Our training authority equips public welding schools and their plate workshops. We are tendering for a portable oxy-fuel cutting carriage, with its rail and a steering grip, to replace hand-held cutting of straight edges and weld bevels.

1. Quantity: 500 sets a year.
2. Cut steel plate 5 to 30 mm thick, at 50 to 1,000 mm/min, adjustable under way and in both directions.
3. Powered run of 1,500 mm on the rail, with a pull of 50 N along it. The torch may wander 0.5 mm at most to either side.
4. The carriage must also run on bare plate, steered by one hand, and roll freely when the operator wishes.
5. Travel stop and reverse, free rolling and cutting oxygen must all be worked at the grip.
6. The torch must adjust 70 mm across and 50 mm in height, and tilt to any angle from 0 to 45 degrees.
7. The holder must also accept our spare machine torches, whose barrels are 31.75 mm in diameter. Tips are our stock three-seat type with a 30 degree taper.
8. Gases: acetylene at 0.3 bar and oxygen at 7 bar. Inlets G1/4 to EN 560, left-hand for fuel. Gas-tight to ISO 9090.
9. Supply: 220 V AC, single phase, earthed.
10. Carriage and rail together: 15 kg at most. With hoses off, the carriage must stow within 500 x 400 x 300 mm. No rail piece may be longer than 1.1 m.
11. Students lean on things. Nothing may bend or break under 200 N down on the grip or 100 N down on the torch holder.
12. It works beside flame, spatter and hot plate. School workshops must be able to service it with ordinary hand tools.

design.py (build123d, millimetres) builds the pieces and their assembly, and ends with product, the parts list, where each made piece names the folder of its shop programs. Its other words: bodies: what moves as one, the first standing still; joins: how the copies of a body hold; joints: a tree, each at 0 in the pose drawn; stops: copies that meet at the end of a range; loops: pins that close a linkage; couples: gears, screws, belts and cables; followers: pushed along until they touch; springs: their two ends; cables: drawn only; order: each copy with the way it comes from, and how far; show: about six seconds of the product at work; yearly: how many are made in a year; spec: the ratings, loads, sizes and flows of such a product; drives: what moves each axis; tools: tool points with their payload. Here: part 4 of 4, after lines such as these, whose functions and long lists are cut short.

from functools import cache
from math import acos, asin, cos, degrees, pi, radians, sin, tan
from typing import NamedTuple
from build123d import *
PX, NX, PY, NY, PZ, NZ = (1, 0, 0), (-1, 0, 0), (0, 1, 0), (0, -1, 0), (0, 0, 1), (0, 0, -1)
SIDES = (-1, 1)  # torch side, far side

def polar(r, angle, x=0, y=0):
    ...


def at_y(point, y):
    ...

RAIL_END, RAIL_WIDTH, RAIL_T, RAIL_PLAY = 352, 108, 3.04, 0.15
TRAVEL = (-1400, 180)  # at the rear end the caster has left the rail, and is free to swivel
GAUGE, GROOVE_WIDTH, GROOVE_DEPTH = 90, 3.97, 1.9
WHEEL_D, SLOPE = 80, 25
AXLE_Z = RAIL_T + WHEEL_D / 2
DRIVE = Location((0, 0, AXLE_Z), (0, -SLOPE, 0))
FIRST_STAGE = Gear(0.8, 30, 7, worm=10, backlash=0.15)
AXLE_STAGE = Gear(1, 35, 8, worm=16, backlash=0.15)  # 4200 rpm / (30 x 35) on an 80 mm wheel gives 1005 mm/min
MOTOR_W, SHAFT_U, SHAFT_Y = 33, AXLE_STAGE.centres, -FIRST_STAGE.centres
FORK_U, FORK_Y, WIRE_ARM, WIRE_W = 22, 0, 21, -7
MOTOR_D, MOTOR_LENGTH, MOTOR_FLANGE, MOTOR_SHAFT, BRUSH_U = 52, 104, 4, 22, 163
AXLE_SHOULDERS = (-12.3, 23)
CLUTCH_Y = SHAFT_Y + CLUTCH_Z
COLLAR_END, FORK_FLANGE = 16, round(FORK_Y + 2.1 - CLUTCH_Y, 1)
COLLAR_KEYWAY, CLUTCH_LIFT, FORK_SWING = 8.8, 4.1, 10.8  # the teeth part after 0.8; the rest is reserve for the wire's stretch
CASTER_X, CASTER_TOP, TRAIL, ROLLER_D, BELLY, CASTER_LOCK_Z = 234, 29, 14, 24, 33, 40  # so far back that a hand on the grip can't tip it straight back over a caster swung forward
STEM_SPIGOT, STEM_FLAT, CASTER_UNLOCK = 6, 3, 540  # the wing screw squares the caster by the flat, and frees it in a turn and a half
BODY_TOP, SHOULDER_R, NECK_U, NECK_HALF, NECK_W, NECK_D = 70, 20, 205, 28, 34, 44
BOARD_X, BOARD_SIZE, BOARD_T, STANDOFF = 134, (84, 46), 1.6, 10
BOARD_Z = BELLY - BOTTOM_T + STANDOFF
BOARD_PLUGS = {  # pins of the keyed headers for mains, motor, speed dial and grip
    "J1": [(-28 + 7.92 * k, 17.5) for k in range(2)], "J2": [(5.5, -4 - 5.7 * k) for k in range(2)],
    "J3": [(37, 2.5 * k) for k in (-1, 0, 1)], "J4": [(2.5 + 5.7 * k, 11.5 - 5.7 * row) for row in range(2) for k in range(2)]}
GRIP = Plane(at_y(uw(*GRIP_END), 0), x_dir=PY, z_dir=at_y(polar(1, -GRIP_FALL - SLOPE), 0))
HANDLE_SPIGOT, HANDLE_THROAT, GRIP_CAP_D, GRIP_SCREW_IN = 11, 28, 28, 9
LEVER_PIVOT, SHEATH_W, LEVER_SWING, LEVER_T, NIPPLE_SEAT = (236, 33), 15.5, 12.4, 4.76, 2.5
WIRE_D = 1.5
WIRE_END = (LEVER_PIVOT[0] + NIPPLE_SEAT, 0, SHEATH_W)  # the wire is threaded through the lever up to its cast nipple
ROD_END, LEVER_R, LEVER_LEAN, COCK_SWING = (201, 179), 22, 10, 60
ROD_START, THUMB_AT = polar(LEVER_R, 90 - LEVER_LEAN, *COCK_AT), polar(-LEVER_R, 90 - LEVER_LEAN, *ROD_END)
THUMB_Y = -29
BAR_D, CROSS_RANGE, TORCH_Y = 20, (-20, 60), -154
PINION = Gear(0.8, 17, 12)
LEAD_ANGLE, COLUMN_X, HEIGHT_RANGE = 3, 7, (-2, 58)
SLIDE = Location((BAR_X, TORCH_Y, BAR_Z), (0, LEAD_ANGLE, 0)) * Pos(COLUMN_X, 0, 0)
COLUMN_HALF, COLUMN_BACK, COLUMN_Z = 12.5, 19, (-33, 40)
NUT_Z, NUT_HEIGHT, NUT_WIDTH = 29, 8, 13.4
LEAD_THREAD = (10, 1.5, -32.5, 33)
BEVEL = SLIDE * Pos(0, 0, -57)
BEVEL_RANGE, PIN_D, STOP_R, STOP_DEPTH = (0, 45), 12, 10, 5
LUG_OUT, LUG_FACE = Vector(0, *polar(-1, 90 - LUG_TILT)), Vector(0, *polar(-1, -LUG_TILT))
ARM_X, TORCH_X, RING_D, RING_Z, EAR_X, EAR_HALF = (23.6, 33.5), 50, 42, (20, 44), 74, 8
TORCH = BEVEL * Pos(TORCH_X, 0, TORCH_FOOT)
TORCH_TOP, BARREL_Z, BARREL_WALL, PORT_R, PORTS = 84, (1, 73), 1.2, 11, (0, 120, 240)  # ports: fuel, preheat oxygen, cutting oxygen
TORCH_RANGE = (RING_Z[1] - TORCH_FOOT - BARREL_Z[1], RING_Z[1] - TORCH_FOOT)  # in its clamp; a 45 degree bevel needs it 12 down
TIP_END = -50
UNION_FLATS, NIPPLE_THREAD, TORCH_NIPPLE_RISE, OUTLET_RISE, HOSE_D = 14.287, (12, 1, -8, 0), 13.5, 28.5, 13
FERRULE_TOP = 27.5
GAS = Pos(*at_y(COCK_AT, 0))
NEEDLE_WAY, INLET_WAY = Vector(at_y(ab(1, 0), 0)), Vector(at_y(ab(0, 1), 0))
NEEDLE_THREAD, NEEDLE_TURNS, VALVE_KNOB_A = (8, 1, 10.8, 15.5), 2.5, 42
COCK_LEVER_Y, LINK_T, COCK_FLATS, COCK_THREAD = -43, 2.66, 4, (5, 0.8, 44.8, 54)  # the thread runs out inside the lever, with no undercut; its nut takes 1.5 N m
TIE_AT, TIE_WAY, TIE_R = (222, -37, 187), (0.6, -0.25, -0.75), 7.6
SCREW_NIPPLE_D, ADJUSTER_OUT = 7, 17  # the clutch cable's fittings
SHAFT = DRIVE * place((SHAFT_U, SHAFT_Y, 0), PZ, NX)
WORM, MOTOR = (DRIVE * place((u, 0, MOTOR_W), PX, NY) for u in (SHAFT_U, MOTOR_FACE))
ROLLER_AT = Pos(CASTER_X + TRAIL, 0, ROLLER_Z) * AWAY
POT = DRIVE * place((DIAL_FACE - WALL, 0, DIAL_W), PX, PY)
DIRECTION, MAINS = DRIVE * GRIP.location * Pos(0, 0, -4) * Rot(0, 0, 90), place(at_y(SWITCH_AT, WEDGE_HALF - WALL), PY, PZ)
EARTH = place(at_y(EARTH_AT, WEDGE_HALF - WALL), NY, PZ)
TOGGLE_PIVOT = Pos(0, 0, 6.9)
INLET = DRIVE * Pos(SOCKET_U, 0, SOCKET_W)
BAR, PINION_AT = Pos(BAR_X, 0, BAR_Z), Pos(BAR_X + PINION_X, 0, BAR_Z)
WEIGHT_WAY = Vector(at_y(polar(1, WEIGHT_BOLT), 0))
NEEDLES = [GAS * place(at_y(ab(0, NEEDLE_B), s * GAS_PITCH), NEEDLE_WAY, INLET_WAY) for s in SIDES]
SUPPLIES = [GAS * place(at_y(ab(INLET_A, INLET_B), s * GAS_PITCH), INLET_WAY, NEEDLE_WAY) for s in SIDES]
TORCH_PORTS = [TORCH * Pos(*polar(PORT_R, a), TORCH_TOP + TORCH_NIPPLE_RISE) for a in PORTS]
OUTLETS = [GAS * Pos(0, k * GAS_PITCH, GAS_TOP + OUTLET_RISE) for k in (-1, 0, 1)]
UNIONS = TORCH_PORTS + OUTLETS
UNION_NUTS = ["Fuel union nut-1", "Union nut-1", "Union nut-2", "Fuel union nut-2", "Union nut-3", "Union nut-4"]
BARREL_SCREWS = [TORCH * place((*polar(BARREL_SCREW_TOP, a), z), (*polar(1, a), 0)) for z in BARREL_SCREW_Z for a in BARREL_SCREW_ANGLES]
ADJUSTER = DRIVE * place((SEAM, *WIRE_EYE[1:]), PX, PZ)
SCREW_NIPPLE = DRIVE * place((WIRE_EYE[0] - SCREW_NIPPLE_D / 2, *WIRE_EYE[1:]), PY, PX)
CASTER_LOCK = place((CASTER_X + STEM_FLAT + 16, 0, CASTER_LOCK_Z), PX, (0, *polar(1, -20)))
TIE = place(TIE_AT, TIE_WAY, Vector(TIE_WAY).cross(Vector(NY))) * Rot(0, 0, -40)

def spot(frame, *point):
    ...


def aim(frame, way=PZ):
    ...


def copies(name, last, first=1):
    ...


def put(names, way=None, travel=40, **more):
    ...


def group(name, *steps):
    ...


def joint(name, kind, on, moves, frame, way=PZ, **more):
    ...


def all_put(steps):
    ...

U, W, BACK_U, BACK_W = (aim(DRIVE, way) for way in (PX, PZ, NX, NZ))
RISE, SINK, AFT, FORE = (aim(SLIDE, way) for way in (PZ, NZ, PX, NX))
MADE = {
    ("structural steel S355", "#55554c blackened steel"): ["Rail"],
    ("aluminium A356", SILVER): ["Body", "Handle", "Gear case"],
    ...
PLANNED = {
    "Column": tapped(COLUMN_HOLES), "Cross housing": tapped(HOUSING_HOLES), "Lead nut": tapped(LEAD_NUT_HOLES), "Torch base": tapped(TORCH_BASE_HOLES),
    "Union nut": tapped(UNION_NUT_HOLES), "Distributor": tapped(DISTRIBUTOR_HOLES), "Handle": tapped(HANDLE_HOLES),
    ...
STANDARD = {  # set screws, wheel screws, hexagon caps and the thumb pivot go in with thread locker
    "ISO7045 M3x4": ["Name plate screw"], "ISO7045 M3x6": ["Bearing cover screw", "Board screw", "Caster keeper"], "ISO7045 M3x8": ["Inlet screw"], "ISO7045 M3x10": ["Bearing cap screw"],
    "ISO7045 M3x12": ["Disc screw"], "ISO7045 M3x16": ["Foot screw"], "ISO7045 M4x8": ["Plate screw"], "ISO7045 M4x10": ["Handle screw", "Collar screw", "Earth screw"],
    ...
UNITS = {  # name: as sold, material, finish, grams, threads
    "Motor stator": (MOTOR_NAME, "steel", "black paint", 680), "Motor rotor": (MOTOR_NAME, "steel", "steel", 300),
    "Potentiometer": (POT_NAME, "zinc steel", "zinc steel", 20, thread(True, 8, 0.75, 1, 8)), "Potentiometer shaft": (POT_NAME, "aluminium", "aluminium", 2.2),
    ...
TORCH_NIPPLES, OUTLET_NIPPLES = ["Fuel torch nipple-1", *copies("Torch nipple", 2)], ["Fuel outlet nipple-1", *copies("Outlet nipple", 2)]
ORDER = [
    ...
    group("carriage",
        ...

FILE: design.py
          put("@electrics", NZ), put(copies("Plate screw", 4), NZ),
          group("caster", put("Caster fork-1"), put("Caster stem-1", PZ), put("Caster roller-1", NZ), put("Roller pin-1", NY), put("Roller clip-1", NX, 15)),
          put("@caster", NZ), put("Caster keeper-1", PY), put("Wing screw-1", PX),
          group("gas", put("Distributor-1"), put(OUTLET_NIPPLES, PZ),
                *[put(copies(name, 2), NEEDLE_WAY) for name in ("Valve needle", "Packing", "Gland nut", "Valve knob")], put("Valve pin-1", NY), put("Valve pin-2", PY),
                *[put(name, NY) for name in ("Cock liner-1", "Oxygen cock-1", "Packing-3", "Gland nut-3")],
                put(["Fuel seal-1", "Oxygen seal-1"], INLET_WAY), put(["Fuel check valve-1", "Oxygen check valve-1"], INLET_WAY),
                put("Gas bracket-1", -NEEDLE_WAY), put(copies("Distributor screw", 2), -NEEDLE_WAY, 13)),
          put("@gas", PZ), put(copies("Bracket screw", 2), PZ, 20),
          group("thumb", put("Thumb lever-1"), put("Control rod-1", NY), put("Rod clip-2", PY, 8)),
          put("@thumb", NY), put("Thumb pivot-1", NY), put("Cock stop pin-1", NY), put("Cock lever-1", NY), put("Washer-1", NY), put(["Cock nut-1", "Rod clip-1"], NY),
          put("Trim lug-1", NY), put(copies("Lug screw", 2), NY),
          group("shield", put("Shield backing-1"), put("Trim nut-1", NZ, 20), put("Heat shield-1", NY), put(copies("Shield rivet", 3), NY)),
          put(["Boss post-1", "Screw post-1"], NY), put("@shield", NY), put("Shield boss-1", NY), put(["Boss screw-1", "Shield screw-1"], NY),
          put("Trim spring-1", NY), put("Trim screw-1", PZ, 32),
          put("Cross housing-1", NX), put(copies("Housing screw", 4), NX, 60),
          put("Cross bar-1", NY, 180), put("Cross pinion-1", PZ, 60), put("Hexagon cap-1", PZ), put("Slide knob-1", PZ, 18), put("Spring pin-2", NY),
          group("guide", put("Guide bolt-1"), put("Guide nut-1", PX)), put("@guide", NX), put("Lock pad-1", NX), put("Lock bolt-1", NX),
          put("Counterweight-1", PY), put("Weight bolt-1", WEIGHT_WAY),
          group("torch", put("Torch base-1"), *[put(f"Port plug-{k + 1}", aim(TORCH, polar(1, a))) for k, a in enumerate(PORTS)],
                put(copies("Torch tube", 3), RISE), put("Torch head-1", RISE), put(TORCH_NIPPLES, RISE),
                put("Torch barrel-1", SINK, 80), *[put(f"Barrel screw-{k + 1}", aim(screw)) for k, screw in enumerate(BARREL_SCREWS)],
                put("Cutting tip-1", SINK), put("Tip nut-1", SINK, 65)),
          group("holder", put("Torch clamp-1"), put("Bevel pin-1", FORE), put("Spring pin-4", PY)),
          group("slide", put("Slide bracket-1"), put("Gib-1", RISE, 70), put("Lead nut-1", NY), put("Lead nut screw-1", AFT), put("Column-1", RISE, 90),
                put(copies("Gib screw", 2), PY), put(copies("Gib nut", 2), PY), put("Lead screw-1", RISE, 80), put("Hexagon cap-2", RISE),
                put("Slide knob-2", RISE), put("Spring pin-3", NY), put("Column foot-1", SINK), put(copies("Foot screw", 2), NY),
                put("Bevel head-1", SINK), put("Swivel screw-1", NY), put("@holder", AFT, 60),
                put("Bevel collar-1", FORE), put("Bevel stop pin-1", FORE), put("Collar screw-1", NY), put("Wing screw-2", aim(BEVEL, LUG_FACE))),
          put("@slide", NY), group("keeper", put("Keeper bolt-1"), put("Keeper nut-1", FORE)), put("@keeper", AFT), put("Bracket wing screw-1", FORE),
          put("@torch", RISE, 90), put("Wing screw-3", NY),
          *[put(c, aim(union)) for k, union in enumerate(UNIONS) for c in (f"Hose tail-{k + 1}", UNION_NUTS[k], f"Ferrule-{k + 1}")],  # crimped on their hoses at the bench
          put(copies("Supply tail", 2), INLET_WAY), put(["Fuel hose nut-1", "Oxygen hose nut-1"], INLET_WAY), put(copies("Hose clip", 2), INLET_WAY),
          put("Hose tie-1", in_place="tied"), put("Mains plug-1", W)),
    put("Rail-1"), put("Rail-2", PZ), put("@carriage", PZ, 60)]

MOVING = {
    "worm wheel": ["Axle worm wheel-1"],
    "axle": ["Axle-1", "Clutch key-1", "Clutch spring-1", "Spring seat-1", "Guide wheel-1", "Plain wheel-1", *copies("Wheel key", 2),
             *copies("Axle bearing inner", 2), *copies("Wheel disc", 2), *copies("Axle screw", 2), *copies("Disc screw", 6)],
    "worm shaft": ["Worm shaft-1", "First worm wheel-1", "Spring pin-1", "Worm bearing inner-1", "Upper bearing inner-1"],
    "rotor": ["Motor rotor-1", "Motor worm-1", "Set screw-1"],
    "clutch collar": ["Clutch collar-1"], "clutch fork": ["Clutch fork-1", "Screw nipple-1", "Wire screw-1", *copies("Fork pin", 2)], "clutch lever": ["Clutch lever-1", "Wire nipple-1"],
    "caster": ["Caster fork-1", "Caster stem-1", "Roller pin-1", "Roller clip-1"], "roller": ["Caster roller-1"], "caster lock": ["Wing screw-1"],
    "dial": ["Speed dial-1", "Potentiometer shaft-1", "Set screw-2"], "direction toggle": ["Toggle lever-1"], "mains toggle": ["Toggle lever-2"],
    "cross knob": ["Cross pinion-1", "Slide knob-1", "Spring pin-2"],
    "cross bar": ["Cross bar-1", "Counterweight-1", "Weight bolt-1", "Slide bracket-1", "Bracket wing screw-1", "Keeper bolt-1", "Keeper nut-1", "Lead nut-1", "Lead nut screw-1",
                  "Gib-1", *copies("Gib screw", 2), *copies("Gib nut", 2)],
    "column": ["Column-1", "Hexagon cap-2", "Column foot-1", *copies("Foot screw", 2), "Bevel head-1", "Swivel screw-1", "Wing screw-2"],
    "height knob": ["Lead screw-1", "Slide knob-2", "Spring pin-3"],
    "holder": ["Torch clamp-1", "Bevel pin-1", "Spring pin-4", "Bevel collar-1", "Collar screw-1", "Bevel stop pin-1", "Wing screw-3"],
    "torch": ["Torch base-1", "Torch barrel-1", "Torch head-1", "Cutting tip-1", "Tip nut-1", *copies("Barrel screw", 4), *TORCH_NIPPLES, *UNION_NUTS[:3],
              *[c for name in ("Port plug", "Torch tube", "Hose tail", "Ferrule") for c in copies(name, 3)]],
    "fuel needle": ["Valve needle-1", "Valve knob-1", "Valve pin-1"], "preheat needle": ["Valve needle-2", "Valve knob-2", "Valve pin-2"],
    "cock": ["Oxygen cock-1", "Cock lever-1", "Washer-1", "Cock nut-1"], "rod": ["Control rod-1", *copies("Rod clip", 2)], "thumb lever": ["Thumb lever-1"]}


def fixed(*points):
    return [["carriage", list(p)] for p in points]


def torch_hose(colour, port, outlet, tie_angle, out, back):
    return {"d": HOSE_D, "finish": f"{colour} rubber", "through": [
        ["torch", spot(TORCH_PORTS[port], 0, 0, FERRULE_TOP - 1), RISE], *[[body, list(p)] for body, p in zip(("holder", "column", "cross bar"), out)],
        *fixed(*out[3:]), ["carriage", spot(TIE, *polar(TIE_R, tie_angle), 0), aim(TIE, NZ)],
        *fixed(*back), ["carriage", spot(OUTLETS[outlet], 0, 0, FERRULE_TOP - 1), NZ]]}


def supply_hose(colour, inlet, *run):
    return {"d": 15, "finish": f"{colour} rubber", "through": [*[["carriage", spot(inlet, 0, 0, z), aim(inlet)] for z in (41, 58)], *fixed(*run)]}


def lead(colour, *points):
    return {"d": 1.6, "finish": f"{colour} plastic", "through": fixed(*points)}


def pad(plug, pin):
    """From a header's pin up through its plug and round a loop of slack, which lets the bottom plate down to reach the fuse and the plugs."""
    x, y = BOARD_PLUGS[plug][pin]
    return [[BOARD_X + x + along, y, BOARD_Z + BOARD_T + z] for along, z in ((0, 3), *PLUG_LOOPS[plug])]


def tag(switch, throw, pole):
    return [spot(switch, 4.7 * throw, 2.4 * pole, z) for z in (-13.9, -19)]


def inlet_pin(angle):
    return [spot(INLET, *polar(5.5, angle), z) for z in (-12, -17)]


def past_motor(y):
    return [spot(DRIVE, u, y, w) for u, w in ((188, 24), (181, 7), (169, -4))]


PLUG_LOOPS = {"J1": [(0, 17), (3, 27), (14, 31)], "J3": [(0, 10), (-8, 20), (-12, 32), (-2, 32)], **dict.fromkeys(("J2", "J4"), [(0, 24), (-9, 34), (-9, 44)])}  # along, up
MAINS_LOOM = [*[spot(DRIVE, u, 5, w) for u, w in ((211, 43), (203, 41), (194, 38))], *past_motor(11)]
GRIP_LOOM = [*past_motor(-11)[::-1], spot(DRIVE, 194, -7, 30), spot(DRIVE, 207, -8, 30), *[spot(DRIVE, u, -11, 25.5) for u in (228, 245)],
             *[spot(DRIVE * GRIP.location, y, 5, z) for y, z in ((-7, -85), (-2, -45))]]
CLUTCH_SHEATH = [["carriage", spot(DRIVE, NECK_U - HANDLE_SPIGOT + 5, 0, SHEATH_W), BACK_U], *fixed(spot(DRIVE, 172, 0, 3), spot(DRIVE, 130, 12, -4)),
                 *[["carriage", spot(ADJUSTER, 0, 0, ADJUSTER_OUT + z), BACK_U] for z in (6, -5)]]
# Supply: 220 V AC, fused 0.5 A. Cord > plug > inlet > mains toggle (both poles) > board J1. Earth > its own screw in the body.
# Motor rail: 5 to 100 V mean, full wave, limited to 0.4 A rms by the board. J4 > direction toggle, whose centre position stops the travel > J4 > J2 > motor.
# Set value: potentiometer > J3. No brake, encoder or sensor. Motor, toggles and potentiometer get their 0.5 mm2 leads and keyed plugs at the bench.
# Two sleeved looms pass the neck, clear of the clutch lever
CABLES = [
    torch_hose("#8a3428", 0, 0, 120, [(27, -146, 200), (81, -122, 200), (121, -102, 181), (161, -92, 160), (200, -90, 140), (230, -79, 134), (240, -57, 148)],
               [(193, -31, 207), (165, -14, 237), (124, -7, 256), (80, -9, 261), (40, -17, 256)]),
    torch_hose("#2b2d2a", 2, 1, 240, [(11, -159, 206), (51, -147, 213), (100, -127, 203), (148, -107, 186), (194, -93, 168), (235, -66, 165)],
               [(203, -36, 214), (165, -42, 233), (124, -28, 256), (83, -15, 274), (39, -4, 267)]),
    torch_hose("#35566b", 1, 2, 0, [(13, -138, 212), (58, -122, 221), (106, -103, 210), (154, -89, 187), (191, -81, 161), (219, -62, 161)],
               [(182, -57, 226), (156, -41, 255), (122, -9, 273), (83, 10, 276), (41, 18, 266)]),
    supply_hose("#9c2f2c", SUPPLIES[0], (-42, -19, 260), (-40, -19, 291), (-20, -15, 315), (22, -5, 327), (103, 10, 322), (192, 25, 320), (282, 40, 333)),
    supply_hose("#1f7a45", SUPPLIES[1], (-40, 19, 243), (-58, 19, 274), (-60, 19, 302), (-36, 19, 326), (25, 22, 337), (107, 28, 329), (197, 40, 328), (277, 54, 341)),
    {"d": 10, "finish": "black rubber", "through": [["carriage", spot(INLET, 0, 0, 34), W], ["carriage", spot(INLET, 0, 0, 42), W], *fixed(
        (143, 30, 232), (122, 52, 196), (85, 60, 178), (49, 62, 187), (33, 64, 222), (56, 66, 273), (100, 68, 295), (150, 70, 305), (196, 72, 317), (257, 72, 332))]},
    {"d": 4, "finish": "black plastic", "through": CLUTCH_SHEATH},
    {"d": WIRE_D, "finish": "steel", "through": [  # clutch wire
        *[["clutch lever", spot(DRIVE, WIRE_END[0] + u, 0, SHEATH_W), BACK_U] for u in (4, -12)],
        ["carriage", spot(DRIVE, NECK_U - HANDLE_SPIGOT + 16, 0, SHEATH_W), BACK_U], *CLUTCH_SHEATH, ["carriage", spot(ADJUSTER, 0, 0, -8), BACK_U],
        *[["clutch fork", spot(SCREW_NIPPLE, x, 0, 0), BACK_U] for x in (6, -6)]]},
    *[{"d": 4.5, "finish": "grey plastic", "through": fixed(*loom)} for loom in (MAINS_LOOM, GRIP_LOOM)],  # glass-fibre sleeves
    lead("brown", *inlet_pin(210), *MAINS_LOOM, *tag(MAINS, 0, -1)[::-1]),
    lead("blue", *inlet_pin(330), *MAINS_LOOM, *tag(MAINS, 0, 1)[::-1]),
    lead("green", *inlet_pin(90), *MAINS_LOOM, (160, 21, 92), *[spot(EARTH, x, 0, 2.2) for x in (24, 17)]),
    lead("brown", *tag(MAINS, -1, -1), *pad("J1", 0)[::-1]), lead("blue", *tag(MAINS, -1, 1), *pad("J1", 1)[::-1]),
    *[lead(colour, *pad("J4", pin), *GRIP_LOOM, *tag(DIRECTION, throw, pole)[::-1])
      for pin, (colour, throw, pole) in enumerate((("black", -1, -1), ("red", -1, 1), ("white", 0, -1), ("white", 0, 1)))],
    *[lead(colour, tag(DIRECTION, -1, s)[0], spot(DIRECTION, 0, 0, -20 - s), tag(DIRECTION, 1, -s)[0]) for s, colour in zip(SIDES, ("black", "red"))],
    *[lead("white", *pad("J2", pin), *past_motor(-16 * s)[::-1], spot(MOTOR, 8 * s, 10, MOTOR_LENGTH + 5)) for pin, s in enumerate(SIDES)],
    *[lead("yellow", *pad("J3", k + 1), spot(POT, 7.5 * k, -21, -14), spot(POT, 7.5 * k, -21, -3.8)) for k in (-1, 0, 1)]]

product = {
    "name": "Oxy-fuel track cutting carriage",
    "yearly": 500,
    "pieces": {
        **{name: {"folder": name.lower().replace(" ", "_"), "material": material, "finish": finish, **({"threads": PLANNED[name]} if name in PLANNED else {})}
           for (material, finish), names in MADE.items() for name in names},
        **{name: {"bought": size} for size, names in STANDARD.items() for name in names},
        **{name: {"bought": sold, "material": material, "finish": finish, "grams": grams, **({"threads": threads} if threads else {})}
           for name, (sold, material, finish, grams, *threads) in UNITS.items()}},
    "bodies": {"rail": copies("Rail", 2), "carriage": [c for c in all_put(ORDER[:1]) if not any(c in body for body in MOVING.values())], **MOVING},
    "joins": [
        *[[a, b, "press"] for a, b in [
            *[(c, "Gear case-1") for c in ("Worm bearing outer-1", "Upper bearing outer-1", "Axle bearing outer-1", *copies("Cover dowel", 2), "Fork pivot-1")], ("Axle bearing outer-2", "Gear cover-1"),
            ("Worm bearing inner-1", "Worm shaft-1"), *[(c, "Axle-1") for c in copies("Axle bearing inner", 2)],
            *[(c, "Clutch fork-1") for c in copies("Fork pin", 2)], *[(c, "Bottom plate-1") for c in copies("Standoff", 4)], ("Lever pivot-1", "Handle-1"),
            ("Spring pin-1", "First worm wheel-1"), *[(f"Spring pin-{k + 1}", f"Slide knob-{k}") for k in (1, 2)], *[(f"Valve pin-{k}", f"Valve knob-{k}") for k in (1, 2)],
            ("Lead nut-1", "Slide bracket-1"), ("Bevel pin-1", "Torch clamp-1"), ("Bevel stop pin-1", "Bevel collar-1"), ("Cock stop pin-1", "Gear case-1"),
            ("Spring pin-4", "Torch clamp-1"), ("Cock liner-1", "Distributor-1"), ("Trim nut-1", "Shield backing-1")]],
        *[[a, b, "solder"] for a, b in [  # silver-brazed by flame, before plating and before the packings go in
            *[(c, "Torch base-1") for c in copies("Port plug", 3)],
            *[(c, end) for c in copies("Torch tube", 3) for end in ("Torch base-1", "Torch head-1")],
            *[(c, "Torch head-1") for c in TORCH_NIPPLES], *[(c, "Distributor-1") for c in OUTLET_NIPPLES]]],
        *[[f"Ferrule-{k}", f"Hose tail-{k}", "crimp"] for k in range(1, 7)],
        ["Caster stem-1", "Caster fork-1", "weld"],  # TIG plug weld
        *[[c, "Control rod-1", "clamp"] for c in copies("Rod clip", 2)],
        ["Bevel head-1", "Column foot-1", "clamp"]],  # this swivel is squared once and left
    "joints": [
        joint("travel", "slide", "rail", "carriage", Pos(0, -GAUGE / 2, RAIL_T), PX, range=list(TRAVEL), lifts_off=True),
        joint("axle", "hinge", "carriage", "axle", DRIVE, PY),
        joint("worm wheel", "hinge", "carriage", "worm wheel", DRIVE * Pos(0, SHAFT_Y, 0), PY),
        joint("worm shaft", "hinge", "carriage", "worm shaft", SHAFT),
        joint("motor", "hinge", "carriage", "rotor", WORM),
        joint("cross", "slide", "carriage", "cross bar", BAR, PY, range=list(CROSS_RANGE), holds_by=["Lock pad-1", "Cross bar-1"]),
        joint("cross knob", "hinge", "carriage", "cross knob", PINION_AT),
        joint("height", "slide", "cross bar", "column", SLIDE * Pos(0, COLUMN_BACK, NUT_Z), range=list(HEIGHT_RANGE)),
        joint("height knob", "hinge", "column", "height knob", SLIDE),
        joint("bevel", "hinge", "column", "holder", BEVEL, PX, range=list(BEVEL_RANGE), holds_by=["Bevel head-1", "Bevel pin-1"]),
        joint("torch setting", "slide", "holder", "torch", BEVEL * Pos(TORCH_X, 0, sum(RING_Z) / 2), range=list(TORCH_RANGE), after={"height": HEIGHT_RANGE[1]},
              comes_out=True, holds_by=["Torch clamp-1", "Torch barrel-1"]),  # the round barrel also turns there, to no purpose
        joint("caster", "hinge", "carriage", "caster", Pos(CASTER_X, 0, CASTER_LOCK_Z), after={"travel": TRAVEL[1], "caster lock": CASTER_UNLOCK}, holds_by=["Wing screw-1", "Caster stem-1"]),
        joint("caster lock", "screw", "carriage", "caster lock", CASTER_LOCK * Pos(0, 0, -8), pitch=1, range=[0, 14 * 360], comes_out=True),
        joint("roller", "hinge", "caster", "roller", ROLLER_AT),
        joint("clutch lever", "hinge", "carriage", "clutch lever", DRIVE * Pos(*at_y(LEVER_PIVOT, 0)), NY, range=[0, LEVER_SWING]),
        joint("clutch fork", "hinge", "carriage", "clutch fork", DRIVE * Pos(FORK_U, FORK_Y, 0), NZ),
        joint("clutch", "slide", "axle", "clutch collar", DRIVE, PY, range=[0, CLUTCH_LIFT]),
        joint("speed dial", "hinge", "carriage", "dial", POT, NZ, range=[-150, 150], holds_by=["Potentiometer-1", "Potentiometer shaft-1"]),
        *[joint(name, "hinge", "carriage", name, switch * TOGGLE_PIVOT, PY, range=[-12.5, 12.5], holds_by=[f"Toggle switch-{k}", f"Toggle lever-{k}"])
          for k, name, switch in ((1, "direction toggle", DIRECTION), (2, "mains toggle", MAINS))],
        *[joint(f"{gas} valve", "screw", "carriage", f"{gas} needle", NEEDLES[k], pitch=1, range=[0, 360 * NEEDLE_TURNS]) for k, gas in enumerate(("fuel", "preheat"))],
        joint("cutting oxygen", "hinge", "carriage", "cock", GAS, NY, range=[0, COCK_SWING], holds_by=["Packing-3", "Oxygen cock-1"]),
        joint("rod", "hinge", "cock", "rod", Pos(*at_y(ROD_START, COCK_LEVER_Y - 1)), NY),
        joint("thumb lever", "hinge", "carriage", "thumb lever", Pos(*at_y(THUMB_AT, THUMB_Y - 1)), NY)],
    "loops": [{"between": ["rod", "thumb lever"], "at": at_y(ROD_END, THUMB_Y - 1), "axis": NY}],
    "couples": [
        {"follows": "axle", "drive": "travel", "ratio": 360 / (pi * WHEEL_D), "between": ["Plain wheel-1", "Rail-1"], "friction": True},
        {"follows": "roller", "drive": "travel", "ratio": 360 / (pi * ROLLER_D), "between": ["Caster roller-1", "Rail-1"], "friction": True},
        {"follows": "worm wheel", "drive": "axle", "ratio": 1, "between": ["Axle worm wheel-1", "Clutch collar-1"]},  # while the clutch is in
        {"follows": "worm shaft", "drive": "worm wheel", "ratio": AXLE_STAGE.teeth, "between": ["Worm shaft-1", "Axle worm wheel-1"]},
        {"follows": "motor", "drive": "worm shaft", "ratio": FIRST_STAGE.teeth, "between": ["Motor worm-1", "First worm wheel-1"]},
        {"follows": "cross knob", "drive": "cross", "ratio": -360 / (pi * PINION.d), "between": ["Cross pinion-1", "Cross bar-1"]},
        {"follows": "height knob", "drive": "height", "ratio": 360 / LEAD_THREAD[1], "between": ["Lead screw-1", "Lead nut-1"]},
        {"follows": "clutch fork", "drive": "clutch lever", "ratio": FORK_SWING / LEVER_SWING, "cable": True}],
    "followers": [{"joint": "clutch", "between": ["Clutch collar-1", "Fork pin-1"], "toward": -1}],
    "stops": [
        *[{"joint": "cross", "at": at, "between": ["Guide bolt-1", "Cross bar-1"]} for at in CROSS_RANGE],
        {"joint": "height", "at": HEIGHT_RANGE[0], "between": ["Lead nut-1", "Hexagon cap-2"]}, {"joint": "height", "at": HEIGHT_RANGE[1], "between": ["Lead nut-1", "Column foot-1"]},
        *[{"joint": "bevel", "at": at, "between": ["Bevel stop pin-1", "Bevel head-1"]} for at in BEVEL_RANGE],
        {"joint": "torch setting", "at": TORCH_RANGE[0], "between": ["Torch head-1", "Torch clamp-1"]},
        *[{"joint": "cutting oxygen", "at": at, "between": ["Cock stop pin-1", "Cock lever-1"]} for at in (0, COCK_SWING)],
        *[{"joint": "clutch lever", "at": at, "between": ["Clutch lever-1", "Handle-1"]} for at in (0, LEVER_SWING)]],
    "springs": [{"copy": "Clutch spring-1", "from": ["clutch collar", [0, CLUTCH_Y + COLLAR_END, AXLE_Z]], "to": ["axle", [0, AXLE_SHOULDERS[1], AXLE_Z]]}],
    # The ratings are those of motor and gearing: at the board's current limit, 0.044 N m x 1050 at 15% efficiency gives 175 N.
    # The pull at the rail ends sooner: with 88 N on them the wheels slip at 20 to 45 N, and so spare the gearing. Hoses and rolling take about 10 N
    "drives": [{"joint": "travel", "by": ["Motor stator-1", "Motor rotor-1"], "rated": 50, "peak": 100, "speed": 16.7}],
    "tools": [{"on": "Cutting tip-1", "at": spot(TORCH, 0, 0, TIP_END), "payload_kg": 0.5}],  # the hoses' pull
    "cables": CABLES,
    "order": ORDER,
    "show": [{"move": {"height": 35, "cross": 45, "speed dial": 60}, "seconds": 1.2}, {"move": {"bevel": 35, "cross": -10}, "seconds": 1},
             {"move": {"height": 0, "torch setting": -6, "fuel valve": 360, "preheat valve": 360}, "seconds": 0.9},
             {"move": {"cutting oxygen": COCK_SWING, "mains toggle": 12, "direction toggle": 12}, "seconds": 0.5},
             {"move": {"travel": -400}, "seconds": 3, "steady": True}, {"move": {"cutting oxygen": 0, "direction toggle": 0, "height": 20, "bevel": 0}, "seconds": 0.8}],
    "spec": {
        "grams": 13200,
        "volts": 220, "watts": 45,
        "work": [{"drive": "motor", "by": "motor", "out": "travel", "travel": 1500, "newtons": 50, "rated": 68}],
        "mates": [["Oxygen check valve-1", "G1/4"]],
        "loads": [{"joint": "axle", "newton_metres": 2}, {"joint": "clutch lever", "newtons": 200}, {"joint": "thumb lever", "newtons": 60}, {"in": "Distributor-1", "bar": 7},
                  {"on": "Handle-1", "newtons": 200, "way": NZ, "at": spot(DRIVE * GRIP.location, 0, 0, -50)}, {"on": "Torch clamp-1", "newtons": 100, "way": NZ, "at": spot(TORCH, 0, 0, 29)}],
        "flows": [{"of": gas, "bar": bar, "in": spot(SUPPLIES[inlet], 0, 0, 54), "out": spot(OUTLETS[outlet], 0, 0, 24), "open": {valve: wide}, "shut": {valve: 0}, "bore": bore}
                  for gas, bar, inlet, outlet, valve, wide, bore in (("acetylene", 0.3, 0, 0, "fuel valve", 900, 1), ("oxygen", 7, 1, 2, "preheat valve", 900, 1),
                                                                     ("oxygen", 7, 1, 1, "cutting oxygen", COCK_SWING, 2.5))]},
}
